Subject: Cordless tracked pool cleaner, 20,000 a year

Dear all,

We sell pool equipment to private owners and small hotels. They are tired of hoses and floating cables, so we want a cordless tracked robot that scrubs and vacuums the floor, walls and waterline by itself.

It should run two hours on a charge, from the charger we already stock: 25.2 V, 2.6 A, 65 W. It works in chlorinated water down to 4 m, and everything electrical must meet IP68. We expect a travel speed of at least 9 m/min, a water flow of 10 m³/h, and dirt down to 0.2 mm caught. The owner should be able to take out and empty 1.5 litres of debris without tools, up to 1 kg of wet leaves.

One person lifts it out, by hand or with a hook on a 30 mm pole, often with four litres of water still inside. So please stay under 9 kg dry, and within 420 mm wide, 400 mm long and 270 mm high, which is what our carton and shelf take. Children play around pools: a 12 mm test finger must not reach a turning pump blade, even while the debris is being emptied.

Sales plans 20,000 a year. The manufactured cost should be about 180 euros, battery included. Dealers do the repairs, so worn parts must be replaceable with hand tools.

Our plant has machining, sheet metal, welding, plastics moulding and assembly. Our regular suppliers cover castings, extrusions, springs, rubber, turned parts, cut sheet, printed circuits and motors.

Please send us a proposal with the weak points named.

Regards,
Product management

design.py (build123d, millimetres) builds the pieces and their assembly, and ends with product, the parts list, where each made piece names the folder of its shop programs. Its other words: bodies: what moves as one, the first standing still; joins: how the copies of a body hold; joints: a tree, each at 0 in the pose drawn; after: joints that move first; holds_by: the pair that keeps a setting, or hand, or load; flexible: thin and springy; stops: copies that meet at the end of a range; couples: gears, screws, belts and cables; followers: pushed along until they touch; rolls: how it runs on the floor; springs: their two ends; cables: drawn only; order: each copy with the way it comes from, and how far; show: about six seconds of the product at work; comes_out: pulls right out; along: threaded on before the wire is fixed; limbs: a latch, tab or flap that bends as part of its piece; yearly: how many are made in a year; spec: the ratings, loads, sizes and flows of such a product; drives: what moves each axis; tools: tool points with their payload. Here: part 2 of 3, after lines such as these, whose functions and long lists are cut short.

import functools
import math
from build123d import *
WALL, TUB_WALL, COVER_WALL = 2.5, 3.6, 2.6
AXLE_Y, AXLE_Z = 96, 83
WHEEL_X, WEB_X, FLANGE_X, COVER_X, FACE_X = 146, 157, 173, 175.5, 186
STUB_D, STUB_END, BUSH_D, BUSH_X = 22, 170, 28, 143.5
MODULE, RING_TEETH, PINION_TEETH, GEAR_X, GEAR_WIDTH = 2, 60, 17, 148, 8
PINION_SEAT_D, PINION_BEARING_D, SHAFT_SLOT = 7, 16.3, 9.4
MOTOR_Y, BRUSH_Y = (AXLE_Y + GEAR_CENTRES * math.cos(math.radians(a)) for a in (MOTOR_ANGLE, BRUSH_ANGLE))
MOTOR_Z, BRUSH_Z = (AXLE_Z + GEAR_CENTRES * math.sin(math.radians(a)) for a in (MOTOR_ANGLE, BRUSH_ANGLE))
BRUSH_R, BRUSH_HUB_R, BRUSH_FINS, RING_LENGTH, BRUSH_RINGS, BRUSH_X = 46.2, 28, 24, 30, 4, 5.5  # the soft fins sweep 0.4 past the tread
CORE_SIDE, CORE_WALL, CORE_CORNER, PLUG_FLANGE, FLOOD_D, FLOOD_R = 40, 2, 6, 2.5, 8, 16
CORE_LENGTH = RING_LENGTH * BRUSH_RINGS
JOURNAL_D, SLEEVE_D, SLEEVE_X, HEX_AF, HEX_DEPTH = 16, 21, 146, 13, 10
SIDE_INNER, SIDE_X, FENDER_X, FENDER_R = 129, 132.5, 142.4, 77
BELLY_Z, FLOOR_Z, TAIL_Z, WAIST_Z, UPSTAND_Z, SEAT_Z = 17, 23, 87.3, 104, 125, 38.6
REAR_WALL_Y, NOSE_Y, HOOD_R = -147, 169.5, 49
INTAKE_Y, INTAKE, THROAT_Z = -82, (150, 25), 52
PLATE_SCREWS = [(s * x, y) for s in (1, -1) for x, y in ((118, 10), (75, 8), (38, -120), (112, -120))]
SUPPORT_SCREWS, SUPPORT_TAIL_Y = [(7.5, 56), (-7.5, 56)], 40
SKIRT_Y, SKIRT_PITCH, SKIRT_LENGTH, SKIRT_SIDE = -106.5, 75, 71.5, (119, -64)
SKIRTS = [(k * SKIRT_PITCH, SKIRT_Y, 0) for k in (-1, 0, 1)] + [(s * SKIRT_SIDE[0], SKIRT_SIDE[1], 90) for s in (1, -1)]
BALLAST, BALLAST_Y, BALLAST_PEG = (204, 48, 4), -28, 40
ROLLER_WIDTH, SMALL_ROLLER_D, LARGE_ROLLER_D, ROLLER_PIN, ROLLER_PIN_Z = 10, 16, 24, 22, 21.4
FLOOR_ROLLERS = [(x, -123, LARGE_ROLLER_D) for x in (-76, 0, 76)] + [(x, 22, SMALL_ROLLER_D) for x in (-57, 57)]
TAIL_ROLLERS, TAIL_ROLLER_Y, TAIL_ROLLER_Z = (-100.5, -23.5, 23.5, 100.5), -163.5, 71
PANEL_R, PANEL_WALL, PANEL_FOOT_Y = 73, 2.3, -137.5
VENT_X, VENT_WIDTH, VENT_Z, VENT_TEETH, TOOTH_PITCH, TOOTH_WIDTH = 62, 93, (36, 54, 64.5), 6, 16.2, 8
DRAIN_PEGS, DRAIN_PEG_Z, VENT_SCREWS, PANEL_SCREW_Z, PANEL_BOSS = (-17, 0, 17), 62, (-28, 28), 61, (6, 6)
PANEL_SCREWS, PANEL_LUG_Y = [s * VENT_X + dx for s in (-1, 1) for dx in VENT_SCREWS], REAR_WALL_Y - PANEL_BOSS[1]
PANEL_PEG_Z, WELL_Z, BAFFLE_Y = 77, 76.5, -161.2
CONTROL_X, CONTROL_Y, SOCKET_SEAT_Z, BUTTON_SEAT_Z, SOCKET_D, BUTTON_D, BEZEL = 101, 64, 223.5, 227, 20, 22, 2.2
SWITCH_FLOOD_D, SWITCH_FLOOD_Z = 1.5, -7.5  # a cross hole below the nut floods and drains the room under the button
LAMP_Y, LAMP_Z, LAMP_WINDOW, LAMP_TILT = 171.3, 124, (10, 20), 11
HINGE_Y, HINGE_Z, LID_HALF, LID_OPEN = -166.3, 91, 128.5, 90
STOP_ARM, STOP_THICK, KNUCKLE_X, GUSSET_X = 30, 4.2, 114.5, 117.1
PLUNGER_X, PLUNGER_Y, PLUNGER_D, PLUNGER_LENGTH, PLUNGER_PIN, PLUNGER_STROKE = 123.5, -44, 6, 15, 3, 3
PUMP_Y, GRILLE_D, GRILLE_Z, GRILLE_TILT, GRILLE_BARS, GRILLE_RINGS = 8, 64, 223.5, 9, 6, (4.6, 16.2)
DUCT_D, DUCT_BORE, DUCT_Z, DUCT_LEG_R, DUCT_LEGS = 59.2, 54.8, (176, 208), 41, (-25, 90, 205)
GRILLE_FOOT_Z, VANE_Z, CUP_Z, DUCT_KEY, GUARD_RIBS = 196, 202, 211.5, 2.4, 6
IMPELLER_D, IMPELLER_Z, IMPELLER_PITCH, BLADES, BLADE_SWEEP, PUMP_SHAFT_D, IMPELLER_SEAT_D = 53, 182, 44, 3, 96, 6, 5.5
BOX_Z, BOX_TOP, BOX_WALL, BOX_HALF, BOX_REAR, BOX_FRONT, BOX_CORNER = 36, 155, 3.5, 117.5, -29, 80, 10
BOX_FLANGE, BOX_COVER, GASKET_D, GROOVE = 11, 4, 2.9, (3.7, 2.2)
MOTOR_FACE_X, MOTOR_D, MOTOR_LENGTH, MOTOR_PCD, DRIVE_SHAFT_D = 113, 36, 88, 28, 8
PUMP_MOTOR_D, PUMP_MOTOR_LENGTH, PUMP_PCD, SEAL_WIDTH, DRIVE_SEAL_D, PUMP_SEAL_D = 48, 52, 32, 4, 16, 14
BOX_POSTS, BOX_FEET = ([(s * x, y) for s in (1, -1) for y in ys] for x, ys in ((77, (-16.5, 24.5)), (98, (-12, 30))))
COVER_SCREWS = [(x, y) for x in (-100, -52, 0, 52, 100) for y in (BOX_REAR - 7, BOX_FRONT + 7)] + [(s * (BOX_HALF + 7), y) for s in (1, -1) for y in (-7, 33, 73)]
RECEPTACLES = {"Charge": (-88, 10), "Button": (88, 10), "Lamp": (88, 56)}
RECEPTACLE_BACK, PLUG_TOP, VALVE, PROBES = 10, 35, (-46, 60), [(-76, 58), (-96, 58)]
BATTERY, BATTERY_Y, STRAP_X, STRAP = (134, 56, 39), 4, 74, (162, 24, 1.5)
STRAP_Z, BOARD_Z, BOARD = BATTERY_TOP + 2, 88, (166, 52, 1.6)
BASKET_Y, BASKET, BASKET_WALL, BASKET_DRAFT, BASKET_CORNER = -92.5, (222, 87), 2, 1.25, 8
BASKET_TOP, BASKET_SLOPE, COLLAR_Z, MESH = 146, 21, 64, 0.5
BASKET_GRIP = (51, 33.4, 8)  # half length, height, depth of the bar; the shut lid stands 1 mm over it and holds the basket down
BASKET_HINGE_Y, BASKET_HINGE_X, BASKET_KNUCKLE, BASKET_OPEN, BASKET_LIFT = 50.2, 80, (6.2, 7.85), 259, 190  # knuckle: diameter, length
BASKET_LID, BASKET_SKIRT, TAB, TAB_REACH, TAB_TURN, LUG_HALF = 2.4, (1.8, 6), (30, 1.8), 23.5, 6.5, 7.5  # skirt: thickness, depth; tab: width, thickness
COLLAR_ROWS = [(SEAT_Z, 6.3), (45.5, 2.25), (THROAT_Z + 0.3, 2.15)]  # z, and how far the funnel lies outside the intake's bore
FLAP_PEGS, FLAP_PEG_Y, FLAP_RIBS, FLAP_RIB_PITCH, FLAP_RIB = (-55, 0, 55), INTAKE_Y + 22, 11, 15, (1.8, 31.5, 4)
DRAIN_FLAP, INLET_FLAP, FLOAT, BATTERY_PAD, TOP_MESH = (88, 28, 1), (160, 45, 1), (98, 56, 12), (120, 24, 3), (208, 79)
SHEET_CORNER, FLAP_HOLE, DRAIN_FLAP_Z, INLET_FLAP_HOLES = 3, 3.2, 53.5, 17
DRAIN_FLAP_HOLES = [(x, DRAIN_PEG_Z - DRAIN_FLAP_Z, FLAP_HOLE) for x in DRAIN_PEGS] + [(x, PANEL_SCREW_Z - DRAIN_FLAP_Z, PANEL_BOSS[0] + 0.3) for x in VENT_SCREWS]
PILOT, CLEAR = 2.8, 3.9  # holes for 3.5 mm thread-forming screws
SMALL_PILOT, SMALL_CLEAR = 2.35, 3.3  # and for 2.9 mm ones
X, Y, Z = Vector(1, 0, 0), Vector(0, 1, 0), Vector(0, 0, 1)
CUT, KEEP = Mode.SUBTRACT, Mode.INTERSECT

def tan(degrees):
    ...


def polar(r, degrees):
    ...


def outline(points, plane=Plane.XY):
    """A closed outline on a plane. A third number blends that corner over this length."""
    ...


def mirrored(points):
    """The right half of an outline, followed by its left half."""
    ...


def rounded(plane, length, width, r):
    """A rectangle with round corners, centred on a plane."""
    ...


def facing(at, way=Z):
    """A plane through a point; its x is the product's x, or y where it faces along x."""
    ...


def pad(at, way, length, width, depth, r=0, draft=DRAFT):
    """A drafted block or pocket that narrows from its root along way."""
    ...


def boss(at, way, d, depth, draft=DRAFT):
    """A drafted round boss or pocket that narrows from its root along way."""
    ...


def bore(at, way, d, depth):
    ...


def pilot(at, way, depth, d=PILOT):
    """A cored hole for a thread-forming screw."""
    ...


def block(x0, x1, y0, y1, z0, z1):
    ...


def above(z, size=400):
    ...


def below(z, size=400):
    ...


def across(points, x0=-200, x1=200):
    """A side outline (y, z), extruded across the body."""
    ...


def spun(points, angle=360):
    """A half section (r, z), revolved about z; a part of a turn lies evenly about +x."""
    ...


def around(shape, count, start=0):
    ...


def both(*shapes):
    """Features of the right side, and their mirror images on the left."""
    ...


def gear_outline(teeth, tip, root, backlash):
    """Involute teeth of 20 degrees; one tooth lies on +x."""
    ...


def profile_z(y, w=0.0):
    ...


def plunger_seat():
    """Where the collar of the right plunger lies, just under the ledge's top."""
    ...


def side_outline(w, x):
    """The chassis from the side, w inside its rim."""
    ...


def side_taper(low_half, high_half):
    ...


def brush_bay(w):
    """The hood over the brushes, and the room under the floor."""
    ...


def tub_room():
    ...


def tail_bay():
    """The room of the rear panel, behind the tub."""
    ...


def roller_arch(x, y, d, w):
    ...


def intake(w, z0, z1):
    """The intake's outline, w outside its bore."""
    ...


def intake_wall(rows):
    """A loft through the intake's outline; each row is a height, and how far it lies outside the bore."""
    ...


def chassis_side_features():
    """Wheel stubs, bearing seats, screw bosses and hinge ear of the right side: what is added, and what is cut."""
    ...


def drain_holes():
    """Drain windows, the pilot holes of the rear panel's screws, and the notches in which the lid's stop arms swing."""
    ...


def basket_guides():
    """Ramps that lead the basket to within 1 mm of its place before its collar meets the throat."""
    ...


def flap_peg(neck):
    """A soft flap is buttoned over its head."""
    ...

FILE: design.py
def make_chassis():
    """The tub between the tracks."""
    floor = FLOOR_Z + TUB_WALL
    side_added, side_cut = chassis_side_features()
    with BuildPart() as chassis:
        add(Solid.extrude(Face(side_outline(0, -SIDE_X)), X * 2 * SIDE_X))
        add(across([(REAR_WALL_Y, 80), (142, 80), (141.5, WAIST_Z), (128, UPSTAND_Z), (REAR_WALL_Y, UPSTAND_Z)], -SIDE_X, SIDE_X))
        add(across([(-168.5, 80), (-168.5, HINGE_Z), (-164, HINGE_Z + 2), (-140, HINGE_Z + 3), (-140, 80)], -SIDE_X, SIDE_X))
        add(both(*(pad((SIDE_X - 1, y, (BELLY_Z + WAIST_Z) / 2), X, 2.2, WAIST_Z - BELLY_Z - 3, 8) for y in (-62, -26, 26))))
        rim = Solid.make_loft([side_outline(0, SIDE_X), side_outline(0.12, FENDER_X)], True) - Solid.make_loft([side_outline(WALL, SIDE_X), side_outline(WALL - 0.12, FENDER_X)], True)
        add(both(rim))
        add(tub_room(), mode=CUT)
        add(brush_bay(0) & side_taper(SIDE_INNER + 0.95, SIDE_INNER - 0.2), mode=CUT)
        add(tail_bay(), mode=CUT)
        # floor: intake throat, roller arches, bosses, seats of the drive box and the basket
        throat = intake_wall([(floor - 1, 2.2), (THROAT_Z - 1.5, 1.88), (THROAT_Z, 0.9)])
        standing = [throat, *basket_guides(), *(roller_arch(*roller, TUB_WALL) - tail_bay() for roller in FLOOR_ROLLERS)]
        standing += [boss((x, y, floor - 1), Z, 7.4, 10) for x, y in PLATE_SCREWS + SUPPORT_SCREWS]
        standing += [boss((x, y, floor - 1), Z, 13.6, BOX_Z - floor + 1) for x, y in BOX_FEET]
        standing += [boss((x, BALLAST_Y, FLOOR_Z + 1), -Z, 4.4, 4.5) for x in (-BALLAST_PEG, BALLAST_PEG)] + [boss((0, 10, FLOOR_Z + 1), -Z, 4.4, FLOOR_Z + 1 - BELLY_Z)]
        # rear wall: screw bosses and locating pegs for the panel, pegs for the drain flaps, blades that shut in the roller pins
        standing += [boss((x, REAR_WALL_Y + 1, PANEL_SCREW_Z), -Y, PANEL_BOSS[0], PANEL_BOSS[1] + 1) for x in PANEL_SCREWS]
        standing += [boss((s * VENT_X, REAR_WALL_Y + 1, PANEL_PEG_Z), -Y, PILOT, 5, 4) for s in (1, -1)]
        standing += [facing((s * VENT_X + dx, REAR_WALL_Y, DRAIN_PEG_Z), -Y) * flap_peg(DRAIN_FLAP[2]) for s in (1, -1) for dx in DRAIN_PEGS]
        standing += [pad((x + s * 9.7, REAR_WALL_Y + 1, TAIL_ROLLER_Z + 1), -Y, 2, 8, REAR_WALL_Y - TAIL_ROLLER_Y - 0.6, 0, 0.55) for x in TAIL_ROLLERS for s in (1, -1)]
        add([*standing, *both(*side_added)])
        holes = [intake(0, FLOOR_Z, THROAT_Z + 1), *(roller_arch(*roller, 0) for roller in FLOOR_ROLLERS), *drain_holes()]
        holes += [bore((x, y, FLOOR_Z), Z, PILOT, 9) for x, y in PLATE_SCREWS + SUPPORT_SCREWS]
        holes += [hole for x, y in BOX_FEET for hole in (boss((x, y, FLOOR_Z), Z, 8.8, BOX_Z - WALL - FLOOR_Z), bore((x, y, FLOOR_Z + 1), Z, CLEAR, 20))]
        add([*holes, *both(*side_cut)], mode=CUT)
    return chassis.part


def tail_drum(r):
    return Solid.make_cylinder(r, 280, Plane((-140, -AXLE_Y, AXLE_Z), x_dir=Y, z_dir=X))


def panel_openings(w):
    """Vent slots, the gaps between their teeth, and the roller pockets."""
    low, tooth_top, top = VENT_Z
    opening = lambda x, width, z0, z1: pad((x, -176, (z0 + z1) / 2), Y, width + 0.4 + 2 * w, z1 - z0 + 0.4 + 2 * w, 32, 0, 0.6)
    gaps = [opening(VENT_X + (k - (VENT_TEETH - 2) / 2) * TOOTH_PITCH, TOOTH_PITCH - TOOTH_WIDTH, low, top - 3) for k in range(VENT_TEETH - 1)]
    gaps += [opening(VENT_X + s * (VENT_WIDTH / 2 - 1), 2, low, top - 3) for s in (1, -1)]
    pockets = [opening(x, ROLLER_WIDTH + 2.7, TAIL_ROLLER_Z - 9.5, TAIL_ROLLER_Z + 9.5) for x in TAIL_ROLLERS if x > 0]
    return both(opening(VENT_X, VENT_WIDTH, tooth_top, top).fuse(*gaps, *pockets))


def pin_slots():
    return [pad((x, TAIL_ROLLER_Y - 1.5, TAIL_ROLLER_Z), Y, ROLLER_PIN + 0.3, 3.05, 16, 0, -0.6) for x in TAIL_ROLLERS]


def panel_lugs():
    """Screw lugs at the back of the vents, under their roofs: the screws go in from the rear"""
    return [pad((x, PANEL_LUG_Y, PANEL_SCREW_Z + 0.9), -Y, 8, 8.6, PANEL_WALL, 2, 1) for x in PANEL_SCREWS]


def make_rear_panel():
    back, edge = REAR_WALL_Y - 5.5, REAR_WALL_Y - 0.1
    with BuildPart() as panel:
        add(tail_drum(PANEL_R))
        add(tail_drum(PANEL_R - PANEL_WALL), mode=CUT)
        add(across([(-180, TAIL_Z - 0.45), (edge, TAIL_Z - 0.1), (edge, 40), (PANEL_FOOT_Y, 30), (PANEL_FOOT_Y, 10), (-180, 10)]), mode=KEEP)
        # inside: frames of the openings, top ledge, pin stops and bosses for the locating pegs
        inside = [frame & block(-140, 140, -180, back, 0, 100) for frame in panel_openings(1.7)]
        # the ledge's baffle reaches round the lid's edge to within 0.3 of the shut lid, so that the pump draws little water through the hinge
        baffle = [(BAFFLE_Y + 1, TAIL_Z - 0.3), (BAFFLE_Y + 1, HINGE_Z + 5.9), (HINGE_Y - 0.2, HINGE_Z + 5.8),
                  (HINGE_Y - 0.4, HINGE_Z + 4.1), (BAFFLE_Y - 1, HINGE_Z + 4), (BAFFLE_Y - 1, TAIL_Z - 0.25)]
        inside += [across([(-175, TAIL_Z - 2.9), (edge, TAIL_Z - 2.4), (edge, TAIL_Z - 0.5), *baffle, (-175, TAIL_Z - 0.38)], 1 - KNUCKLE_X, KNUCKLE_X - 1)]
        # a well at each end takes the lid's stop arm and shuts the vents off from the tub
        reach, depth = edge + 172, TAIL_Z - 1.4 - WELL_Z + PANEL_WALL
        inside += both(pad((KNUCKLE_X - 2.2, -172, TAIL_Z - 1.4 - depth / 2), Y, 2.3, depth, reach, 0, 0.55), pad((KNUCKLE_X + 5.3, -172, WELL_Z - 1.1), Y, 17, 2.3, reach, 0, 0.55))
        inside += [pad((x + s * 12, -172, TAIL_ROLLER_Z), Y, 1.7, 8, 12, 0, 0.6) for x in TAIL_ROLLERS for s in (1, -1)]
        inside += both(boss((VENT_X, edge, PANEL_PEG_Z), -Y, 6, 26, -0.6))
        add([feature & tail_drum(PANEL_R - 1) for feature in inside])
        add(Solid.extrude(Face(outline(mirrored([(SIDE_INNER - 0.6, -175), (SIDE_INNER - 0.2, -135)]))), Z * 100), mode=KEEP)
        holes = panel_openings(0) + pin_slots() + both(pilot((VENT_X, REAR_WALL_Y, PANEL_PEG_Z), -Y, 19))
        # the shallow cross beside each roller, and the small hole in its wider arm
        holes += [pad((x + s * side * reach, -176, TAIL_ROLLER_Z), Y, 2 * reach - 6, high, 10, 0, 1) - tail_drum(PANEL_R - 1.1)
                  for x, side in zip(TAIL_ROLLERS, (1, -1, 1, -1)) for s, reach, high in ((1, 8.5, 10), (-1, 6.6, 6))]
        holes += [bore((x + side * 9.6, -176, TAIL_ROLLER_Z), Y, 2, 11.5) for x, side in zip(TAIL_ROLLERS, (1, -1, 1, -1))]
        add(holes, mode=CUT)
        add(panel_lugs())
        add([bore((x, PANEL_LUG_Y, PANEL_SCREW_Z), -Y, SMALL_CLEAR, 3) for x in PANEL_SCREWS], mode=CUT)
    return panel.part


def plate_tray(w):
    """The bottom plate as a solid tray."""
    side = [(-136.8 + 1.9 * w, FLOOR_Z), (-127.5 + 0.3 * w, BELLY_Z + w), (64 - w, BELLY_Z + w), (66 - w, FLOOR_Z)]
    return across(side) & side_taper(SIDE_INNER - 0.7 - w, SIDE_INNER + 1.3 - w)


def plate_windows():
    """What passes through the bottom plate."""
    windows = [pad((x, y - 3 * (y < 0), BELLY_Z - 1), Z, ROLLER_WIDTH + 2.7, d + 2.4 + 6 * (y < 0), 9, 0, -1) for x, y, d in FLOOR_ROLLERS]
    windows += [Pos(x, y) * Rot(Z=turn) * pad((0, 0, BELLY_Z - 1), Z, SKIRT_LENGTH + 0.4, 1.8, 5, 0, 0) for x, y, turn in SKIRTS]
    windows += [intake(0.1, BELLY_Z - 1, FLOOR_Z + 1), bore((0, 10, BELLY_Z - 1), Z, 4.6, 5), pad((0, 57, BELLY_Z - 1), Z, 25.6, 38, 9, 3, -1)]
    return windows + [bore((x, y, BELLY_Z), Z, CLEAR, 8) for x, y in PLATE_SCREWS]


def make_bottom_plate():
    """It carries the floor rollers and the skirts, and covers the ballast."""
    top = BELLY_Z + 2
    with BuildPart() as plate:
        add(plate_tray(0))
        add(plate_tray(2), mode=CUT)
        add([intake(2, top - 1, FLOOR_Z), *(boss((x, y, top - 1), Z, 12, FLOOR_Z - top + 1) for x, y in PLATE_SCREWS)])
        add([pad((x + s * 9.6, y, top - 1), Z, 7, 7.4, FLOOR_Z - top + 1) for x, y, d in FLOOR_ROLLERS for s in (1, -1)])
        add([pad((x, y, ROLLER_PIN_Z - 1.5), Z, ROLLER_PIN + 0.3, 3.05, 4, 0, -1) for x, y, d in FLOOR_ROLLERS], mode=CUT)
        add([*plate_windows(), *(boss((x, y, BELLY_Z), Z, 8, FLOOR_Z - BELLY_Z - 2) for x, y in PLATE_SCREWS)], mode=CUT)
    return plate.part


def make_skirt():
    """A slit blade on a bead that is pinched between bottom plate and floor."""
    half = SKIRT_LENGTH / 2
    with BuildPart() as skirt:
        add(across([(-0.5, 0.5), (0.5, 0.5), (0.8, BELLY_Z + 2), (2.6, BELLY_Z + 2), (2, FLOOR_Z + 0.4), (-2, FLOOR_Z + 0.4), (-2.6, BELLY_Z + 2), (-0.8, BELLY_Z + 2)], -half, half))
        add(block(-0.7, 0.7, -2, 2, 0, BELLY_Z - 2), mode=CUT)
    return skirt.part


def roller(d):
    half = ROLLER_WIDTH / 2
    with BuildPart() as wheel:
        with BuildSketch(Plane.XZ):
            side = [(1.68, half + 1.1), (3.3, half + 1.1), (3.5, 1.2), (d / 2 - 2.6, 1.2), (d / 2 - 2.4, half - 0.6), (d / 2 - 0.3, half - 0.6, 1.6)]
            add(Face(outline([*side, (d / 2, 0), *((p[0], -p[1], *p[2:]) for p in reversed(side)), (1.62, 0)])))
        revolve(axis=Axis.Z)
    return wheel.part


def make_small_roller():
    return roller(SMALL_ROLLER_D)


def make_large_roller():
    return roller(LARGE_ROLLER_D)


def make_ballast():
    with BuildPart() as ballast:
        with BuildSketch():
            RectangleRounded(*BALLAST[:2], 5)
            with GridLocations(2 * BALLAST_PEG, 0, 2, 1):
                Circle(3, mode=CUT)
        extrude(amount=BALLAST[2])
    return ballast.part


def soft_sheet(length, width, thickness, holes=()):
    with BuildPart() as sheet:
        with BuildSketch():
            RectangleRounded(length, width, SHEET_CORNER)
            for x, y, d in holes:
                with Locations((x, y)):
                    Circle(d / 2, mode=CUT)
        extrude(amount=thickness)
    return sheet.part


def make_drain_flap():
    return soft_sheet(*DRAIN_FLAP, DRAIN_FLAP_HOLES)


def make_inlet_flap():
    """It bends beside its pegs. Its ribs bridge the collar from seat to seat: under 140 mm of water it sags 1.5 mm, and the inlet stays clear for leaves."""
    middle = INTAKE_Y - FLAP_PEG_Y + INLET_FLAP_HOLES - 0.9
    with BuildPart() as flap:
        add(soft_sheet(*INLET_FLAP, [(x, INLET_FLAP_HOLES, FLAP_HOLE) for x in FLAP_PEGS]))
        with GridLocations(FLAP_RIB_PITCH, 0, FLAP_RIBS, 1):
            add(pad((0, middle, INLET_FLAP[2]), Z, *FLAP_RIB, 0, 2))
    return flap.part


def make_float():
    return soft_sheet(*FLOAT)


def make_battery_pad():
    return soft_sheet(*BATTERY_PAD)


# ---------------------------------------------------------------- running gear, with z along the product's x
def make_bush():
    """It is keyed to the stub by a lug."""
    r, stub = BUSH_D / 2, STUB_D / 2
    with BuildPart() as bush:
        with BuildSketch(Plane.XZ):
            Polygon((stub + 0.8, BUSH_X), (r + 4, BUSH_X), (r + 4, WHEEL_X - 0.3), (r, WHEEL_X - 0.3), (r - 0.22, STUB_END - 0.6), (r - 0.8, STUB_END),
                    (stub + 0.1, STUB_END), (stub + 0.35, BUSH_X + 0.6), align=None)
        revolve(axis=Axis.Z)
        add(block(8.6, stub + 1, -1.1, 1.1, STUB_END - 2.6, STUB_END).rotate(Axis.Z, 45))
    return bush.part


def make_wheel_disc():
    with BuildPart() as disc:
        with BuildSketch(Plane.XY.offset(STUB_END)):
            Circle(BUSH_D / 2 + 2.6)
            Circle(2.3, mode=CUT)
        extrude(amount=WALL)
        add([bore((*polar(6.2, a), STUB_END + 1), -Z, 2.6, 3.5) for a in (-20, 20)])
    return disc.part


def pinion_blank(hub_r):
    """The gear with its outer face cored."""
    pitch = MODULE * PINION_TEETH / 2
    with BuildPart() as gear:
        with BuildSketch(Plane.XY.offset(GEAR_X)):
            add(gear_outline(PINION_TEETH, pitch + MODULE, pitch - 1.25 * MODULE, 0.2))
        extrude(amount=GEAR_WIDTH)
        add(spun([(hub_r + 0.15, GEAR_X + 2.8), (pitch - 5.4, GEAR_X + 2.8), (pitch - 5.2, GEAR_X + GEAR_WIDTH), (hub_r, GEAR_X + GEAR_WIDTH)]), mode=CUT)
    return gear.part


CLIP_X, CLIP_GROOVE, CROSS_PIN_X, CROSS_PIN, PINION_HUB_X = GEAR_X + GEAR_WIDTH - 2.2, (6.7, 0.9), GEAR_X - 1.6, 18, GEAR_X - 3.4
HUB_GAP = 0.9  # from the pinion's hub to its bearing, with room for the gate's vestige


def make_pinion():
    """A pocket on its back takes the shaft's cross pin and shuts it in."""
    with BuildPart() as pinion:
        add(pinion_blank(7))
        add([boss((0, 0, GEAR_X), -Z, 12.6, GEAR_X - PINION_HUB_X), pad((0, 0, GEAR_X), -Z, CROSS_PIN + 5.6, 8.4, GEAR_X - PINION_HUB_X, 2)])
        add(pad((0, 0, GEAR_X), -Z, CROSS_PIN + 0.4, 3.2, 5, 0, -0.55), mode=CUT)
        add([bore((0, 0, CLIP_X - 0.2), Z, 18, 3), bore((0, 0, GEAR_X), Z, PINION_SEAT_D + 0.12, GEAR_WIDTH), boss((0, 0, GEAR_X), -Z, PINION_SEAT_D + 0.12, 5, -2)], mode=CUT)
    return pinion.part


def make_pinion_bearing():
    """A ribbed plain bearing just behind the pinion. Its seat in the chassis fixes the gears' centres, its nose pilots the drive box, and its flange shuts the shaft's slot."""
    nose, face, top = DRIVE_SEAL_X + 2 * SEAL_WIDTH + 0.2, PINION_HUB_X - HUB_GAP, WAIST_Z - MOTOR_Z - 0.1
    r, shaft, pilot_r = PINION_BEARING_D / 2 + 0.015, DRIVE_SHAFT_D / 2 + 0.06, DRIVE_SEAL_D / 2 - 0.05
    inner = SIDE_INNER + 0.5
    with BuildPart() as bearing:
        add(spun([(0, nose), (pilot_r - 0.7, nose), (pilot_r - 0.03, nose + 1), (pilot_r, inner), (r - (FENDER_X - inner) * tan(0.55), inner + 0.2), (r, FENDER_X), (0, FENDER_X)]))
        add([pad((0, 0, FENDER_X), -Z, 20, 2.2, 18, 0, 0.55).rotate(Axis.Z, 45 * k) for k in range(4)], mode=KEEP)
        add([boss((0, 0, FENDER_X), -Z, 13, FENDER_X - nose), bore((0, 0, FENDER_X), Z, 2 * top - 0.6, face - FENDER_X)])
        add([block(-SHAFT_SLOT / 2 - 1.5, SHAFT_SLOT / 2 + 1.5, 0, top, FENDER_X, face), pad((0, top - 1.2, FENDER_X), -Z, SHAFT_SLOT - 0.2, 2.4, 3)])
        add(spun([(0, nose), (shaft + 0.8, nose), (shaft + 0.4, FENDER_X - 11), (shaft + 0.11, FENDER_X - 10), (shaft, face), (0, face)]), mode=CUT)
    return bearing.part


BRUSH_END = BRUSH_X + CORE_LENGTH + PLUG_FLANGE


def hexagon(af, z):
    return outline([polar(af / math.sqrt(3), 60 * k) for k in range(6)], Plane.XY.offset(z))


def make_brush_gear():
    """Gear, journal and hexagon drive in one."""
    r, tip = JOURNAL_D / 2, BRUSH_END - HEX_DEPTH
    with BuildPart() as gear:
        add(pinion_blank(r - 0.6))
        add(spun([(0, BRUSH_END + 0.3), (r - 0.7, BRUSH_END + 0.3), (r - 0.18, BRUSH_END + 0.9), (r, GEAR_X), (0, GEAR_X)]))
        add(Solid.make_loft([hexagon(HEX_AF - 0.3, tip), hexagon(HEX_AF - 0.1, BRUSH_END + 0.3)], True))
        add([boss((0, 0, tip + 3), Z, 8.4, 40, -0.55), bore((0, 0, tip), Z, CLEAR, 4)], mode=CUT)
    return gear.part


def make_brush_sleeve():
    """The plain bearing in the chassis wall, keyed by a lug."""
    r, inner, start = SLEEVE_D / 2, JOURNAL_D / 2 + 0.2, SIDE_INNER - 0.4
    taper = (SLEEVE_X - start) * tan(0.55)
    with BuildPart() as sleeve:
        with BuildSketch(Plane.XZ):
            Polygon((inner - taper, start), (r - taper - 0.5, start), (r - taper + 0.02, start + 0.7), (r + 0.015, SLEEVE_X), (r + 3, SLEEVE_X), (r + 3, GEAR_X - 0.3),
                    (inner + 0.5, GEAR_X - 0.3), (inner, GEAR_X - 0.9), align=None)
        revolve(axis=Axis.Z)
        add(block(-1.4, 1.4, r - 1, r + 2.4, SLEEVE_X - 2.5, SLEEVE_X + 0.5))
    return sleeve.part


def brush_plug(hub_d, hub_length):
    """A flange, a square spigot for the core and a ribbed hub; the flange's outer face is z = 0. Four holes flood and drain the core."""
    side, corner = CORE_SIDE - 2 * CORE_WALL, CORE_CORNER - CORE_WALL
    with BuildPart() as plug:
        Cylinder(BRUSH_HUB_R + 4, PLUG_FLANGE, align=(Align.CENTER, Align.CENTER, Align.MAX))
        add(pad((0, 0, -PLUG_FLANGE), -Z, side + 0.08, side + 0.08, 14, corner, 0.55))
        add(pad((0, 0, -PLUG_FLANGE), -Z, side - 4.4, side - 4.4, 15, 2, -0.55), mode=CUT)
        add([boss((0, 0, -1), -Z, hub_d, hub_length), *(pad((0, 0, -1), -Z, a, b, 11) for a, b in ((side - 2, 1.6), (1.6, side - 2)))])
        add(around(bore((FLOOD_R, 0, 0), -Z, FLOOD_D, PLUG_FLANGE), 4, 45), mode=CUT)
    return plug.part


def make_drive_plug():
    with BuildPart() as plug:
        add(brush_plug(HEX_AF + 6, HEX_DEPTH + 1.5))
        add(boss((0, 0, -HEX_DEPTH - 1), -Z, 7.2, 11))
        add([Solid.make_loft([hexagon(HEX_AF - 0.2, -HEX_DEPTH), hexagon(HEX_AF, 0)], True), boss((0, 0, -HEX_DEPTH), -Z, PILOT - 0.1, 13, -0.55)], mode=CUT)
    return plug.part


def make_idle_plug():
    with BuildPart() as plug:
        add(brush_plug(11.6, 14.6))
        # the blind bores of the two plugs shut the pin in
        add([boss((0, 0, 0), -Z, 6.5, 13.6, 0.55), boss((0, 0, 0), -Z, 7.3, 0.5, 45)], mode=CUT)
    return plug.part


def make_brush_core():
    with BuildPart() as core:
        with BuildSketch():
            RectangleRounded(CORE_SIDE, CORE_SIDE, CORE_CORNER)
            RectangleRounded(CORE_SIDE - 2 * CORE_WALL, CORE_SIDE - 2 * CORE_WALL, CORE_CORNER - CORE_WALL, mode=CUT)
        extrude(amount=CORE_LENGTH)
    return core.part


def make_brush_ring():
    """A length of the finned sleeve; its ribs grip the flats of the core."""
    def fin(z, less):
        return outline([(BRUSH_HUB_R - 1.5, -1.3 + less), (BRUSH_R - less, -0.85 + less), (BRUSH_R - less, 0.85 - less), (BRUSH_HUB_R - 1.5, 1.3 - less)], Plane.XY.offset(z))
    with BuildPart() as ring:
        with BuildSketch(Plane.XZ):
            Polygon((BRUSH_HUB_R - 2.1, 0), (BRUSH_HUB_R + 0.6, 0), (BRUSH_HUB_R + 0.3, RING_LENGTH), (BRUSH_HUB_R - 1.8, RING_LENGTH), align=None)
        revolve(axis=Axis.Z)
        ribs = [pad((CORE_SIDE / 2 + 2.6, y, 0), Z, 5.8, 2.6, RING_LENGTH, 0, 0.55) for y in (-10, 10)]
        add([*around(Solid.make_loft([fin(0, 0), fin(RING_LENGTH - 1.2, 0.27)], True), BRUSH_FINS), *(copy for rib in ribs for copy in around(rib, 4))])
    return ring.part


def support_holes():
    return [bore((x, y, FLOOR_Z), -Z, CLEAR, 13) for x, y in SUPPORT_SCREWS]


def make_brush_support():
    """The thin arm between the brush halves. Its keel runs back between two screwed ears and bears on the floor."""
    heel, keel = BRUSH_Y - HOOD_R - 0.2, BELLY_Z - 4
    side = [(SUPPORT_TAIL_Y, FLOOR_Z), (heel, FLOOR_Z), (heel + 0.4, 42, 3), (BRUSH_Y - 12, BRUSH_Z + 4), (BRUSH_Y + 8, BRUSH_Z + 10, 9), (BRUSH_Y + 11, BRUSH_Z - 8, 9),
            (74, keel, 6), (52, keel, 4), (SUPPORT_TAIL_Y, FLOOR_Z - 4)]
    with BuildPart() as support:
        add(across(side, -2, 2))
        add(both(pad((0, SUPPORT_SCREWS[0][1], FLOOR_Z - WALL / 2), X, 11, WALL, 12, 0, 0.55)))
        add(bore((-2.7, BRUSH_Y, BRUSH_Z), X, 12, 5.4))
        add([*support_holes(), bore((-5, BRUSH_Y, BRUSH_Z), X, 5.93, 10)], mode=CUT)
    return support.part


# ---------------------------------------------------------------- sealed drive box and pump
BOX_Y, BOX_DEPTH = (BOX_REAR + BOX_FRONT) / 2, BOX_FRONT - BOX_REAR
COVER_TOP = BOX_TOP + BOX_COVER


def box_plan(grown, z):
    """The box's outline at its top, grown outward."""
    return rounded(facing((0, BOX_Y, z)), 2 * (BOX_HALF + grown), BOX_DEPTH + 2 * grown, BOX_CORNER + grown)


def box_slab(grown, z0, z1, draft=0.0):
    return Solid.make_loft([box_plan(grown - (z1 - z0) * tan(draft), z0), box_plan(grown, z1)], True)


def box_body(w):
    """Its lower front is cut back to clear the brush hood."""
    return box_slab(-w, BOX_Z + w, BOX_TOP, 0.6) - across([(57 - w, 20), (58 - w, 66 + 0.41 * w), (88 - w, 96 + 0.41 * w), (100, 96), (100, 20)])


def motor_screws():
    return [(MOTOR_Y + dy, MOTOR_Z + dz) for dy, dz in (polar(MOTOR_PCD / 2, 45 + 90 * k) for k in range(4))]


DRIVE_SEAL_X, SEAL_BOSS_X = BOX_HALF, SIDE_INNER + 0.3
INNER_POSTS = [(x, y, BOARD_Z, SMALL_PILOT) for x, y in BOX_POSTS] + [(s * STRAP_X, BATTERY_Y, STRAP_Z, PILOT) for s in (1, -1)]  # x, y, top, pilot hole


def box_side_holes():
    """Pilot, seal seat and screw holes of the right motor."""
    axis = lambda x: (x, MOTOR_Y, MOTOR_Z)
    return [bore(axis(MOTOR_FACE_X - 1), X, 12.1, 8), bore(axis(DRIVE_SEAL_X), X, DRIVE_SEAL_D, 12), boss(axis(SEAL_BOSS_X), -X, DRIVE_SEAL_D + 1, 0.8, 32),
            *(bore((MOTOR_FACE_X - 1, y, z), X, 3.3, 8) for y, z in motor_screws())]


def make_drive_box():
    floor, under = BOX_Z + BOX_WALL, BOX_TOP - 4.5
    axis = lambda x: (x, MOTOR_Y, MOTOR_Z)
    with BuildPart() as box:
        add(box_body(0))
        add([box_slab(BOX_FLANGE, under, BOX_TOP, 1), *(boss((x, y, under + 1), -Z, 7, 7.5) for x, y in COVER_SCREWS)])
        ribs = [Solid.make_loft([rounded(facing((x, y + s * reach / 2, z)), thick, reach + 2, 0) for z, reach, thick in ((low, 0.6, 1.2), (under + 1, 8, 3))], True)
                for x in (-76, -26, 26, 76) for y, s, low in ((BOX_REAR + 0.8, -1, 60), (BOX_FRONT - 0.8, 1, 96))]
        add([*ribs, *both(boss(axis(BOX_HALF - 2), X, 21.6, SEAL_BOSS_X - BOX_HALF + 2), *(bore((BOX_HALF - 2, y, z), X, 7, 2) for y, z in motor_screws()))])
        add(box_body(BOX_WALL), mode=CUT)
        # motor seats, posts for the board and the battery strap, cradle ribs
        seats = both(block(MOTOR_FACE_X, BOX_HALF - 2, MOTOR_Y - 14, MOTOR_Y + 14, 60, MOTOR_Z + 14) & box_body(1.5))
        posts = [boss((x, y, floor - 1), Z, 13, top - floor + 1, 3.5) for x, y, top, d in INNER_POSTS] + [boss((x, y, floor - 1), Z, 8, 12) for x, y in BOX_FEET]
        cradle = [pad((s * (BATTERY[0] / 2 + 3.2), BATTERY_Y + dy, floor - 1), Z, 6, 2, 13) for s in (1, -1) for dy in (-11, 11)]
        cradle += [pad((x, BATTERY_Y + BATTERY[1] / 2 + 4.2, floor - 1), Z, 2, 8, 13) for x in (-45, 45)]
        add([*seats, *posts, *cradle])
        groove = box_slab(0.4 + GROOVE[0] / 2, BOX_TOP - GROOVE[1], BOX_TOP) - box_slab(0.4 - GROOVE[0] / 2, BOX_TOP - GROOVE[1], BOX_TOP)
        holes = [groove, *both(*box_side_holes()), *(pilot((x, y, BOX_TOP), -Z, 12) for x, y in COVER_SCREWS)]
        holes += [hole for x, y, top, d in INNER_POSTS for hole in (pilot((x, y, top), -Z, 9.5, d), boss((x, y, BOX_Z), Z, 8.6, top - 11.5 - BOX_Z, 2.8))]
        holes += [pilot((x, y, BOX_Z), Z, 12) for x, y in BOX_FEET]
        add(holes, mode=CUT)
    return box.part


def make_gasket():
    """A round cord, drawn free: the cover squeezes it by a quarter."""
    path = box_plan(0.4, 0)
    with BuildPart() as gasket:
        with BuildSketch(Plane(path @ 0, z_dir=path % 0)):
            Circle(GASKET_D / 2)
        sweep(path=path)
    return gasket.part


def pump_screws():
    return [(dx, PUMP_Y + dy) for dx, dy in (polar(PUMP_PCD / 2, 45 + 90 * k) for k in range(4))]


def duct_feet():
    return [(dx, PUMP_Y + dy) for dx, dy in (polar(DUCT_LEG_R, a) for a in DUCT_LEGS)]


DUCT_FOOT_Z, PUMP_SEAL_Z = 174, COVER_TOP + 1


def make_box_cover():
    seal_top = PUMP_SEAL_Z + 2 * SEAL_WIDTH + 0.8
    with BuildPart() as cover:
        add(box_slab(BOX_FLANGE, BOX_TOP, COVER_TOP, -1))
        ribs = [pad((x, BOX_Y, COVER_TOP - 1), Z, 2.2, BOX_DEPTH, 7) for x in (-110, -64, -28, 28, 64, 110)] + [pad((0, 36, COVER_TOP - 1), Z, 222, 2.2, 7)]
        add([*ribs, boss((0, PUMP_Y, COVER_TOP - 1), Z, PUMP_SEAL_D + 6.4, seal_top - COVER_TOP + 1), *(boss((x, y, COVER_TOP - 1), Z, 7.6, DUCT_FOOT_Z - COVER_TOP + 1) for x, y in duct_feet())])
        # a comb all round, with its ribs between the duct's legs, keeps fingers out of the duct's mouth
        legs = [*DUCT_LEGS, DUCT_LEGS[0] + 360]
        add([Pos(0, PUMP_Y) * Rot(Z=a + (b - a) * k / (GUARD_RIBS + 1)) * pad((DUCT_D / 2 + 1, 0, COVER_TOP - 1), Z, 6, 2.4, DUCT_FOOT_Z - COVER_TOP + 0.5)
             for a, b in zip(legs, legs[1:]) for k in range(1, GUARD_RIBS + 1)])
        add([bore((x, y, BOX_TOP + 1), -Z, 4, 3.5) for x, y in ((-104, BOX_REAR + BOX_WALL + 2.3), (104, BOX_FRONT - BOX_WALL - 2.3))])
        holes = [bore((x, y, BOX_TOP - 1), Z, d, 6) for spots, d in ((COVER_SCREWS, CLEAR), ([*RECEPTACLES.values(), VALVE], 12.2), (pump_screws() + PROBES, 3.3), ([(0, PUMP_Y)], 10.1)) for x, y in spots]
        holes += [bore((0, PUMP_Y, PUMP_SEAL_Z), Z, PUMP_SEAL_D, 12), boss((0, PUMP_Y, seal_top), -Z, PUMP_SEAL_D + 1, 0.8, 32)]
        add(holes + [pilot((x, y, DUCT_FOOT_Z), -Z, 14) for x, y in duct_feet()], mode=CUT)
    return cover.part


def make_battery_strap():
    with BuildPart() as strap:
        with BuildSketch():
            RectangleRounded(*STRAP[:2], 5)
            with GridLocations(2 * STRAP_X, 0, 2, 1):
                Circle(2, mode=CUT)
        extrude(amount=STRAP[2])
    return strap.part


BOARD_HOLES = [(x, y - BATTERY_Y) for x, y in BOX_POSTS]


def make_board():
    with BuildPart() as board:
        with BuildSketch():
            Rectangle(*BOARD[:2])
            with Locations(BOARD_HOLES):
                Circle(1.6, mode=CUT)
        extrude(amount=BOARD[2])
    return board.part


def make_duct():
    """Built about the pump's axis: a bell mouth on three feet. Three guide vanes carry the boss for the grille's screw, and a key clocks the grille."""
    r, inner, (low, top) = DUCT_D / 2, DUCT_BORE / 2, DUCT_Z
    with BuildPart() as duct:
        with BuildSketch(Plane.XZ):
            add(Face(outline([(inner - 0.3, top), (inner + 0.05, low + 1.5, 3), (inner + 3.4, DUCT_FOOT_Z), (r + 3.6, DUCT_FOOT_Z), (r + 3.6, low + 0.5), (r + 0.3, low + 2.5, 2), (r, top - 0.6), (r - 0.5, top)])))
        revolve(axis=Axis.Z)
        add([pad((DUCT_LEG_R - 2.5, 0, DUCT_FOOT_Z), Z, 14, 10, WALL, 3, 0).rotate(Axis.Z, a) for a in DUCT_LEGS])
        add(pad((r + 0.4, 0, low), Z, 3, DUCT_KEY + 0.5, VANE_Z - low, 0, 0.55))
        add([pad((inner / 2 + 1.5, 0, top), -Z, inner - 1.5, 2, top - VANE_Z, 0, 1.5).rotate(Axis.Z, 90 + 120 * k) for k in range(3)])
        add(spun([(PILOT / 2, VANE_Z), (3.7, VANE_Z), (3.9, top), (3.8, CUP_Z), (PILOT / 2, CUP_Z)]))
        add([bore((*polar(DUCT_LEG_R, a), DUCT_FOOT_Z), Z, CLEAR, 4) for a in DUCT_LEGS], mode=CUT)
    return duct.part


IMPELLER_HUB = (14, 15.5)


def blade_sections(inner, outer, under, over):
    """Radial sections along one blade, from under to over its middle surface."""
    turns = [BLADE_SWEEP * k / 6 for k in range(7)]
    middle = lambda a: IMPELLER_Z + 1.8 + IMPELLER_PITCH * a / 360
    return [outline([(inner, middle(a) - under), (outer, middle(a) - under), (outer, middle(a) + over), (inner, middle(a) + over)], Plane.XZ.rotated((0, 0, -a))) for a in turns]


def under_blades():
    return around(Solid.make_loft(blade_sections(IMPELLER_HUB[0] / 2 - 2, IMPELLER_D / 2 + 6, 16, 0)), BLADES)


def make_impeller():
    """Three left-hand blades on a hub with a flat: their drag tightens the screw. Under the blades the hub is drafted the other way."""
    d, height = IMPELLER_HUB
    with BuildPart() as impeller:
        add(boss((0, 0, IMPELLER_Z), Z, d, height))
        add(under_blades(), mode=CUT)
        add(boss((0, 0, IMPELLER_Z), Z, d - 1.2, height, -0.6))
        add(around(Solid.make_loft(blade_sections(d / 2 - 1, IMPELLER_D / 2, 1.1, 1.1)), BLADES))
        seat = boss((0, 0, IMPELLER_Z), Z, IMPELLER_SEAT_D + 0.28, height - 3, 0.55) - pad((4.35, 0, IMPELLER_Z), Z, 4, 9, height, 0, -0.55)
        add([seat, bore((0, 0, IMPELLER_Z), Z, 3.3, height)], mode=CUT)
    return impeller.part


def lamp_face(drop=0.0):
    """It leans with the nose."""
    return Plane((0, 0, -drop), x_dir=X, z_dir=(0, -tan(LAMP_TILT), 1))

def make_lamp_lens():
    """A clear cup, flush in the nose, that holds the status lamp."""
    with BuildPart() as lens:
        add(pad((0, 0, 2.5), -Z, LAMP_WINDOW[0] - 0.25, LAMP_WINDOW[1] - 0.25, 11.5, 2.85, 1))
        add([lamp_face() * above(0), pad((0, 0, 0), -Z, 6, 16, 10, 1.5, -0.55) - lamp_face(1.8) * above(0)], mode=CUT)
    return lens.part


# ---------------------------------------------------------------- filter basket, built about its own middle
BASKET_FLOOR = SEAT_Z + BASKET_WALL


def basket_rim(drop=0.0):
    return Plane((0, 0, BASKET_TOP), x_dir=X, z_dir=(0, -math.sin(math.radians(BASKET_SLOPE)), math.cos(math.radians(BASKET_SLOPE)))).offset(-drop)


def basket_body(w):
    return pad((0, 0, SEAT_Z + w), Z, BASKET[0] - 2 * w, BASKET[1] - 2 * w, 140, BASKET_CORNER - w, -BASKET_DRAFT)


def basket_wall(turn):
    """The inner face of one wall: 0 the rear, 90 the right, 180 the front, 270 the left. Its z points into the basket."""
    reach = BASKET[turn % 180 == 0] / 2 - BASKET_WALL
    return Rot(Z=turn) * Pos(0, -reach, BASKET_FLOOR) * Rot(X=90 + BASKET_DRAFT) * Rot(Y=180)


def mesh_outline(turn, inset=0.0, left=None, right=None):
    """A mesh panel, or a window behind it, on that wall's face."""
    half = BASKET[turn % 180 != 0] / 2 - BASKET_CORNER - 0.5
    left, right = (-half + inset, half - inset) if left is None else (left, right)
    y = lambda u: {0: -BASKET[1] / 2, 180: BASKET[1] / 2, 90: -u, 270: u}[turn]
    top = lambda u: BASKET_TOP + y(u) * tan(BASKET_SLOPE) - BASKET_FLOOR - 14 - inset
    return [(left, 4 + inset), (right, 4 + inset), (right, top(right)), (left, top(left))]


def basket_windows(turn):
    count, half = (5, BASKET[0] / 2 - BASKET_CORNER - 5) if turn % 180 == 0 else (2, BASKET[1] / 2 - BASKET_CORNER - 5)
    step = (2 * half + 6) / count
    pane = lambda k, z, w: outline([(*p, 3) for p in mesh_outline(turn, 4.5 - w, -half + k * step - w, -half + (k + 1) * step - 6 + w)], Plane.XY.offset(z))
    return [basket_wall(turn) * Solid.make_loft([pane(k, 0.5, 0), pane(k, -3.5, 0.25)], True) for k in range(count)]


def rim_z(y):
    return BASKET_TOP + y * tan(BASKET_SLOPE)


def rim_y(s):
    """The outer edge of the rim: s is 1 at the front, -1 at the rear."""
    return s * (BASKET[1] / 2 + (rim_z(s * (BASKET[1] / 2 + 2)) - SEAT_Z) * tan(BASKET_DRAFT))


BASKET_HINGE_Z, TAB_Y = rim_z(BASKET_HINGE_Y), rim_y(-1) - 0.3
LUG_Z = rim_z(TAB_Y) - TAB_REACH


def basket_hinge(x, d, length):
    return bore((x, BASKET_HINGE_Y, BASKET_HINGE_Z), X, d, length)


def collar(w):
    """A funnel finds the throat from 5 mm off. Over the throat's rim it steps in to the intake's bore, and its top is the flap's seat."""
    step = COLLAR_ROWS[-1][0]
    rows = [(z, g + w) for z, g in COLLAR_ROWS[:-1]] + [(step + 0.6 * w, COLLAR_ROWS[-1][1] + w), (step + 1.7 * w, w - 0.2), (COLLAR_Z, w - 0.35)]
    return intake_wall(rows).translate(Y * -BASKET_Y)


def make_basket():
    front, rear, (knuckle, length), z = rim_y(1), rim_y(-1), BASKET_KNUCKLE, BASKET_HINGE_Z
    ear = BASKET_HINGE_X - 0.15 - length
    with BuildPart() as basket:
        add(basket_body(0))
        add(basket_body(BASKET_WALL), mode=CUT)
        add(basket_rim() * above(0), mode=CUT)
        add(collar(2.2))
        for x in FLAP_PEGS:
            add([pad((x, FLAP_PEG_Y - BASKET_Y - 3, SEAT_Z + 1), Z, 4.4, 12, COLLAR_Z - SEAT_Z - 1), Pos(x, FLAP_PEG_Y - BASKET_Y, COLLAR_Z) * flap_peg(INLET_FLAP[2])])
        behind_lug = block(-TAB[0], TAB[0], rear - 5, rear + 8, LUG_Z - 5, BASKET_TOP)
        add([collar(0), *(window - behind_lug for turn in (0, 90, 180, 270) for window in basket_windows(turn))], mode=CUT)
        # front: a rib that keeps the rim straight, and the hinge's ears; rear: the lug for the lid's tab
        add(across([(front - 1, z - 12.5), (front + 3.6, z - 10), (front + 3.6, z - 8.4), (front - 1, z - 8.2)], -100, 100))
        web = [(front - 1, z - 4.8), (BASKET_HINGE_Y, z - knuckle / 2), (BASKET_HINGE_Y, z), (BASKET_HINGE_Y - knuckle / 2, z), (BASKET_HINGE_Y - knuckle / 2 - 0.05, z - 1.6), (front - 1, z - 2.3)]
        add(both(basket_hinge(ear, knuckle, length), across(web, ear, ear + length)))
        add(across([(rear + 1.5, LUG_Z), (TAB_Y - TAB[1] - 0.5, LUG_Z), (TAB_Y - TAB[1] - 0.5, LUG_Z + 1), (rear + 1.5, LUG_Z + 4.5)], -LUG_HALF, LUG_HALF))
        add(both(basket_hinge(ear - 1, 2.95, length + 2)), mode=CUT)
    return basket.part


def mesh_panel(points):
    with BuildPart() as mesh:
        with BuildSketch():
            Polygon(*points, align=None)
        extrude(amount=MESH)
    return mesh.part


def make_rear_mesh():
    return mesh_panel(mesh_outline(0))


def make_front_mesh():
    return mesh_panel(mesh_outline(180))


def make_side_mesh():
    return mesh_panel(mesh_outline(90))


def make_top_mesh():
    return soft_sheet(*TOP_MESH, MESH)


def basket_lid_windows():
    """Mesh windows, and the opening under the handle."""
    panes = [(x, y, 45, 23, 3) for x in (-76.5, -25.5, 25.5, 76.5) for y in (-21.5, 21.5)] + [(0, 0, 2 * BASKET_GRIP[0] - 6, 7, 0)]
    return [pad((x, y, 120), Z, length, width, BASKET_TOP + 4 + 14 * (y != 0) - 120, r, 0) for x, y, length, width, r in panes]


def tab_window():
    return pad((0, TAB_Y - 4, LUG_Z + 2.8), Y, 2 * LUG_HALF + 1.2, 6, 4.5, 0, 0)


def handle_arch(half, high, thick):
    """The handle's outline, or the room for the fingers in it."""
    side = lambda y: outline([(-half - 3, BASKET_TOP), (half + 3, BASKET_TOP), (half, BASKET_TOP + high, 7), (-half, BASKET_TOP + high, 7)], Plane.XZ.offset(y))
    return Solid.make_loft([side(-thick / 2), side(thick / 2)], True)


def basket_lid_plan(w):
    """The room inside the lid's skirt, grown by w."""
    low = LUG_Z - 12
    return pad((0, 0, low), Z, BASKET[0] + 7.6 + 2 * w, 2 * (w - TAB_Y + (rim_z(TAB_Y) - low) * tan(0.6)), 90, BASKET_CORNER + 1.5 + w, 0.6)


def make_basket_lid():
    """Hinged at the front, it folds back until its handle lies on the wall. Its skirt and an inner lip hold the rim.

    At the rear a tab hangs over the basket's lug, and a fingertip draws it off with about 6 N.
    """
    (thick, deep), (knuckle, length), (half, high, bar) = BASKET_SKIRT, BASKET_KNUCKLE, BASKET_GRIP
    edge, inside, top, back = BASKET_HINGE_Y - knuckle / 2 - 0.3, rim_y(-1) + BASKET_WALL + 0.25, rim_z(TAB_Y), TAB_Y - 0.3 - TAB[1]
    with BuildPart() as lid:
        add(basket_lid_plan(thick))
        add([basket_rim(deep) * below(0), basket_rim() * above(BASKET_LID), block(-130, 130, edge, 60, 0, 200)], mode=CUT)
        add([room & basket_rim() * below(0) for room in (basket_lid_plan(0), block(-130, 130, edge - 11, 60, 0, 200), block(-TAB[0] / 2 - 1.2, TAB[0] / 2 + 1.2, -60, 0, 0, 200))], mode=CUT)
        add(basket_lid_windows(), mode=CUT)
        handle = handle_arch(half, high, 6) & pad((0, 0, BASKET_TOP + 1), Z, 130, 4.2, 40, 0, 0.55)
        add(both(pad((half, 0, 125), Z, 2.8, BASKET[1] - 4, 41, 0, 0.55).cut(basket_rim() * below(1), basket_rim() * above(9))))
        add(handle - handle_arch(half - 6, high - bar, 8))
        add(across([(inside, rim_z(inside) + 1), (inside, rim_z(inside)), (inside + 2, rim_z(inside) - 3.6), (inside + 2.8, rim_z(inside) - 3.6), (inside + 3, rim_z(inside) + 2)], -70, 70))
        tab = [(TAB_Y, top + 1), (TAB_Y - 0.3, LUG_Z - 5), (TAB_Y - 2.6, LUG_Z - 9), (back - 2, LUG_Z - 8), (back, LUG_Z - 4.4), (TAB_Y - TAB[1] + 0.1, top + 1)]
        add(across(tab, -TAB[0] / 2, TAB[0] / 2) - tab_window())
        web = [(edge - 2, rim_z(edge - 2)), (BASKET_HINGE_Y, BASKET_HINGE_Z), (BASKET_HINGE_Y, BASKET_HINGE_Z + knuckle / 2), (edge - 2, rim_z(edge - 2) + BASKET_LID)]
        add(both(basket_hinge(BASKET_HINGE_X + 0.15, knuckle, length), across(web, BASKET_HINGE_X + 0.15, BASKET_HINGE_X + 0.15 + length)))
        add(both(basket_hinge(BASKET_HINGE_X - 1, 3.25, length + 2)), mode=CUT)
    return lid.part


# ---------------------------------------------------------------- bought parts, modelled simply
def turned(*points):
    with BuildPart() as part:
        with BuildSketch(Plane.XZ):
            Polygon(*points, align=None)
        revolve(axis=Axis.Z)
    return part.part


def screw(d, length, head_d, head_h, point):
    """A pan head screw with a cross recess."""
    with BuildPart() as part:
        add(turned((0, -length), (0.1 * d if point > 1 else d / 2 - point, -length), (d / 2, point - length), (d / 2, 0), (head_d / 2, 0), (head_d / 2, head_h * 0.55), (head_d / 3, head_h), (0, head_h)))
        add([pad((0, 0, head_h), -Z, a, b, head_h * 0.6, 0, 10) for a, b in ((d, d / 4), (d / 4, d))], mode=CUT)
    return part.part


def tapping_screw(d, length):
    return screw(d, length, 1.89 * d, 0.83 * d, 0.8 * d)


def sealing_screw(length):
    return screw(3, length, 5.6, 2.4, 0.35)


def dowel(d, length):
    return turned((0, 0), (0.4 * d, 0), (d / 2, 0.1 * d), (d / 2, length - 0.1 * d), (0.4 * d, length), (0, length))


def nut(af, d, height):
    with BuildPart() as part:
        with BuildSketch():
            RegularPolygon(af / 2, 6, major_radius=False)
            Circle(d / 2, mode=CUT)
        extrude(amount=height)
    return part.part


def ring_nut(d):
    """A panel nut with four slots in its face, for a pin spanner."""
    with BuildPart() as part:
        add(turned((d / 2, 0), (d / 2 + 2.5, 0), (d / 2 + 2.5, 4), (d / 2, 4)))
        add(around(block(d / 2 - 1, d, -1.25, 1.25, 0, 1.2), 4), mode=CUT)
    return part.part


def make_clip():
    """A circlip to DIN 471: it is spread by its eyes and goes on along the shaft."""
    with BuildPart() as clip:
        with BuildSketch():
            with Locations((-0.3, 0)):
                Circle(4.45)
            with Locations((4.9, 1.7), (4.9, -1.7)):
                Circle(1.45)
                Circle(0.6, mode=CUT)
            Circle(CLIP_GROOVE[0] / 2, mode=CUT)
            Polygon((0, -0.4), (7, -0.4), (7, 0.4), (0, 0.4), align=None, mode=CUT)
        extrude(amount=CLIP_GROOVE[1] - 0.1)
    return clip.part


def lip_seal(shaft, outside):
    """The lip stands 0.15 into its shaft."""
    a, b = shaft / 2, outside / 2 + 0.08
    return turned((a + 0.6, 0), (b, 0), (b, SEAL_WIDTH), (b - 1.3, SEAL_WIDTH), (b - 1.3, 1.4), (a + 1.5, 1.4), (a + 1.3, SEAL_WIDTH - 0.4), (a + 0.3, SEAL_WIDTH - 0.4), (a - 0.15, 2.6))


def make_gear_motor():
    """Planetary gearhead, motor and Hall encoder; the face is z = 0."""
    r = MOTOR_D / 2
    with BuildPart() as motor:
        add(turned((0, -MOTOR_LENGTH), (r - 3, -MOTOR_LENGTH), (r - 3, -81), (r - 0.2, -81), (r - 0.2, -32), (r, -32), (r, 0), (6, 0), (6, 3), (4.05, 3), (4.05, -20), (0, -20)))
        add([bore((*polar(MOTOR_PCD / 2, 45 + 90 * k), 0), -Z, 3, 7) for k in range(4)], mode=CUT)
    return motor.part


def make_gear_motor_shaft():
    """Its end is thinner than the seals' lips: they pass groove and cross hole untouched, and ride up a 20 degree cone."""
    end, groove, step = (x - MOTOR_FACE_X for x in (GEAR_X + GEAR_WIDTH - 0.3, CLIP_X, PINION_HUB_X - HUB_GAP + 0.1))
    r, seat_r, groove_r, wide = DRIVE_SHAFT_D / 2, PINION_SEAT_D / 2, CLIP_GROOVE[0] / 2, CLIP_GROOVE[1]
    with BuildPart() as shaft:
        add(turned((0, -19.9), (r, -19.9), (r, step - (r - seat_r) / tan(20)), (seat_r, step), (seat_r, groove), (groove_r, groove), (groove_r, groove + wide),
                   (seat_r, groove + wide), (seat_r, end - 0.4), (seat_r - 0.4, end), (0, end)))
        add(bore((-5, 0, CROSS_PIN_X - MOTOR_FACE_X), X, 3.05, 10), mode=CUT)
    return shaft.part


def make_pump_motor():
    """Brushless, on two ball bearings, with its commutation electronics inside; the face is z = 0."""
    r = PUMP_MOTOR_D / 2
    with BuildPart() as motor:
        add(turned((0, -PUMP_MOTOR_LENGTH), (r - 2, -PUMP_MOTOR_LENGTH), (r, 2 - PUMP_MOTOR_LENGTH), (r, 0), (5, 0), (5, 2.5), (3.05, 2.5), (3.05, -9), (14.3, -9), (14.3, -38), (0, -38)))
        add([bore((*polar(PUMP_PCD / 2, 45 + 90 * k), 0), -Z, 3, 8) for k in range(4)], mode=CUT)
    return motor.part


PUMP_SHAFT_END = IMPELLER_Z + IMPELLER_HUB[1] - 3 - BOX_TOP


def make_pump_rotor():
    """The end with the flat is thinner than the seals' lips."""
    r, seat_r, step = PUMP_SHAFT_D / 2, IMPELLER_SEAT_D / 2, IMPELLER_Z - BOX_TOP - 0.2
    with BuildPart() as rotor:
        add(turned((0, -37.8), (14, -37.8), (14, -9.2), (r, -9.2), (r, step - (r - seat_r) / tan(20)), (seat_r, step), (seat_r, PUMP_SHAFT_END - 0.3), (seat_r - 0.3, PUMP_SHAFT_END),
                   (1.5, PUMP_SHAFT_END), (1.5, PUMP_SHAFT_END - 9), (0, PUMP_SHAFT_END - 9)))
        add(block(2.2, 4, -4, 4, IMPELLER_Z - BOX_TOP, PUMP_SHAFT_END), mode=CUT)
    return rotor.part


def make_battery():
    """Twelve 18650 cells with their protection board, wrapped."""
    with BuildPart() as pack:
        with BuildSketch(Plane.YZ):
            with Locations((0, BATTERY[2] / 2)):
                RectangleRounded(*BATTERY[1:], 9)
        extrude(amount=BATTERY[0] / 2, both=True)
    return pack.part


def make_receptacle():
    """An M8 connector to IEC 61076-2-104, fitted from inside the cover, whose underside is z = 0."""
    with BuildPart() as receptacle:
        add(turned((0, -RECEPTACLE_BACK), (5, -RECEPTACLE_BACK), (5, -3), (6, -3), (6, 8), (4, 8), (4, 16), (2.7, 16), (2.7, 9), (0, 9)))
        add(Pos(Z=-3) * nut(15, 10, 3))
    return receptacle.part


def make_lead_plug():
    """The M8 plug on a lead, with its ribbed coupling ring, in the receptacle's frame. It passes the deck's holes and their nuts."""
    with BuildPart() as lead_plug:
        add(turned((4, 10), (5, 10), (5, 19), (4.6, 19), (4.6, 28), (3, PLUG_TOP), (0, PLUG_TOP), (0, 10), (2.6, 10), (2.6, 16), (4, 16)))
        add(around(bore((4.9, 0, 11), Z, 1, 7), 12))
    return lead_plug.part


def make_relief_valve():
    """It seats on z = 0 and lets gas out only: a cell that vents can't burst the box, and the leak test draws its vacuum here."""
    with BuildPart() as valve:
        add(turned((3, -9), (6, -9), (6, 3), (7.5, 3), (7.5, 9), (6.5, 10), (0, 10), (0, 3), (3, 3)))
        add(nut(17, 10, 3))
        add(around(block(6.5, 8, -2, 2, 4, 7), 4), mode=CUT)
    return valve.part


def make_plunger():
    """The body of a press-in spring plunger; its collar lies on z = 0. Its knurl bites into the plastic; drawn plain"""
    r, pin = PLUNGER_D / 2, PLUNGER_PIN / 2 + 0.05
    return turned((0, -PLUNGER_LENGTH), (r - 0.4, -PLUNGER_LENGTH), (r, 0.8 - PLUNGER_LENGTH), (r, 0), (r + 0.5, 0), (r + 0.5, 0.8), (pin, 0.8), (pin, -8), (0, -8))


def make_plunger_pin():
    r, slope = PLUNGER_PIN / 2, (profile_z(PLUNGER_Y + 1, WALL) - profile_z(PLUNGER_Y - 1, WALL)) / 2
    centre = profile_z(PLUNGER_Y, WALL) - plunger_seat().Z - r * math.hypot(1, slope)
    with BuildPart() as pin:
        add(bore((0, 0, -7.5), Z, PLUNGER_PIN, centre + 7.5))
        with Locations((0, 0, centre)):
            Sphere(r)
    return pin.part


def make_socket():
    """Two keyed pins in a threaded body; it seats on z = 0."""
    with BuildPart() as socket:
        add(turned((0, -22), (6, -22), (6, -12), (SOCKET_D / 2, -12), (SOCKET_D / 2, 0), (13, 0), (13, 2.5), (10, 2.5), (10, 13), (7, 13), (7, 4), (0, 4)))
        add([bore((x, 0, 4), Z, 2, 7) for x in (-3, 3)] + [block(-1, 1, 5.5, 8, 4, 13)])
    return socket.part


def make_socket_cap():
    """The ribbed screw cap with its tether."""
    with BuildPart() as cap:
        add(turned((10, 2.5), (13, 2.5), (13, 14.5), (11.5, 16.5), (2.2, 16.5), (2.2, 18.5), (3.4, 18.5), (3.4, 20), (0, 20), (0, 13), (10, 13)))
        add(around(bore((13, 0, 3), Z, 1.8, 11), 24))
        with BuildLine(Plane.XZ) as strap:
            Spline((1.5, 17.6), (11, 19.4), (18.5, 18), (20, 10), (12.6, 3.9))
        with BuildSketch(Plane(strap.line @ 0, x_dir=Y, z_dir=strap.line % 0)):
            Rectangle(3, 1)
        sweep()
    return cap.part


def make_switch():
    """A magnetic push switch with a mode light; it seats on z = 0. Only its contact is sealed: water stands on both sides of the button, so depth doesn't press it."""
    with BuildPart() as switch:
        add(turned((0, -24), (7, -24), (7, -14), (BUTTON_D / 2, -14), (BUTTON_D / 2, 0), (13.5, 0), (13.5, 1), (8.1, 1), (8.1, -8), (0, -8)))
        add(bore((-BUTTON_D, 0, SWITCH_FLOOD_Z), X, SWITCH_FLOOD_D, 2 * BUTTON_D), mode=CUT)
    return switch.part


def make_button():
    return turned((0, -6.8), (8, -6.8), (8, 2.2), (12.5, 2.2), (12.5, 4.2), (11.3, 5.4), (0, 5.8))


def make_lamp():
    with BuildPart() as lamp:
        add(pad((0, 0, 0), -Z, 5.85, 15.85, 13.8, 1.45, -0.55))
        add(lamp_face(1.8) * above(0), mode=CUT)
    return lamp.part
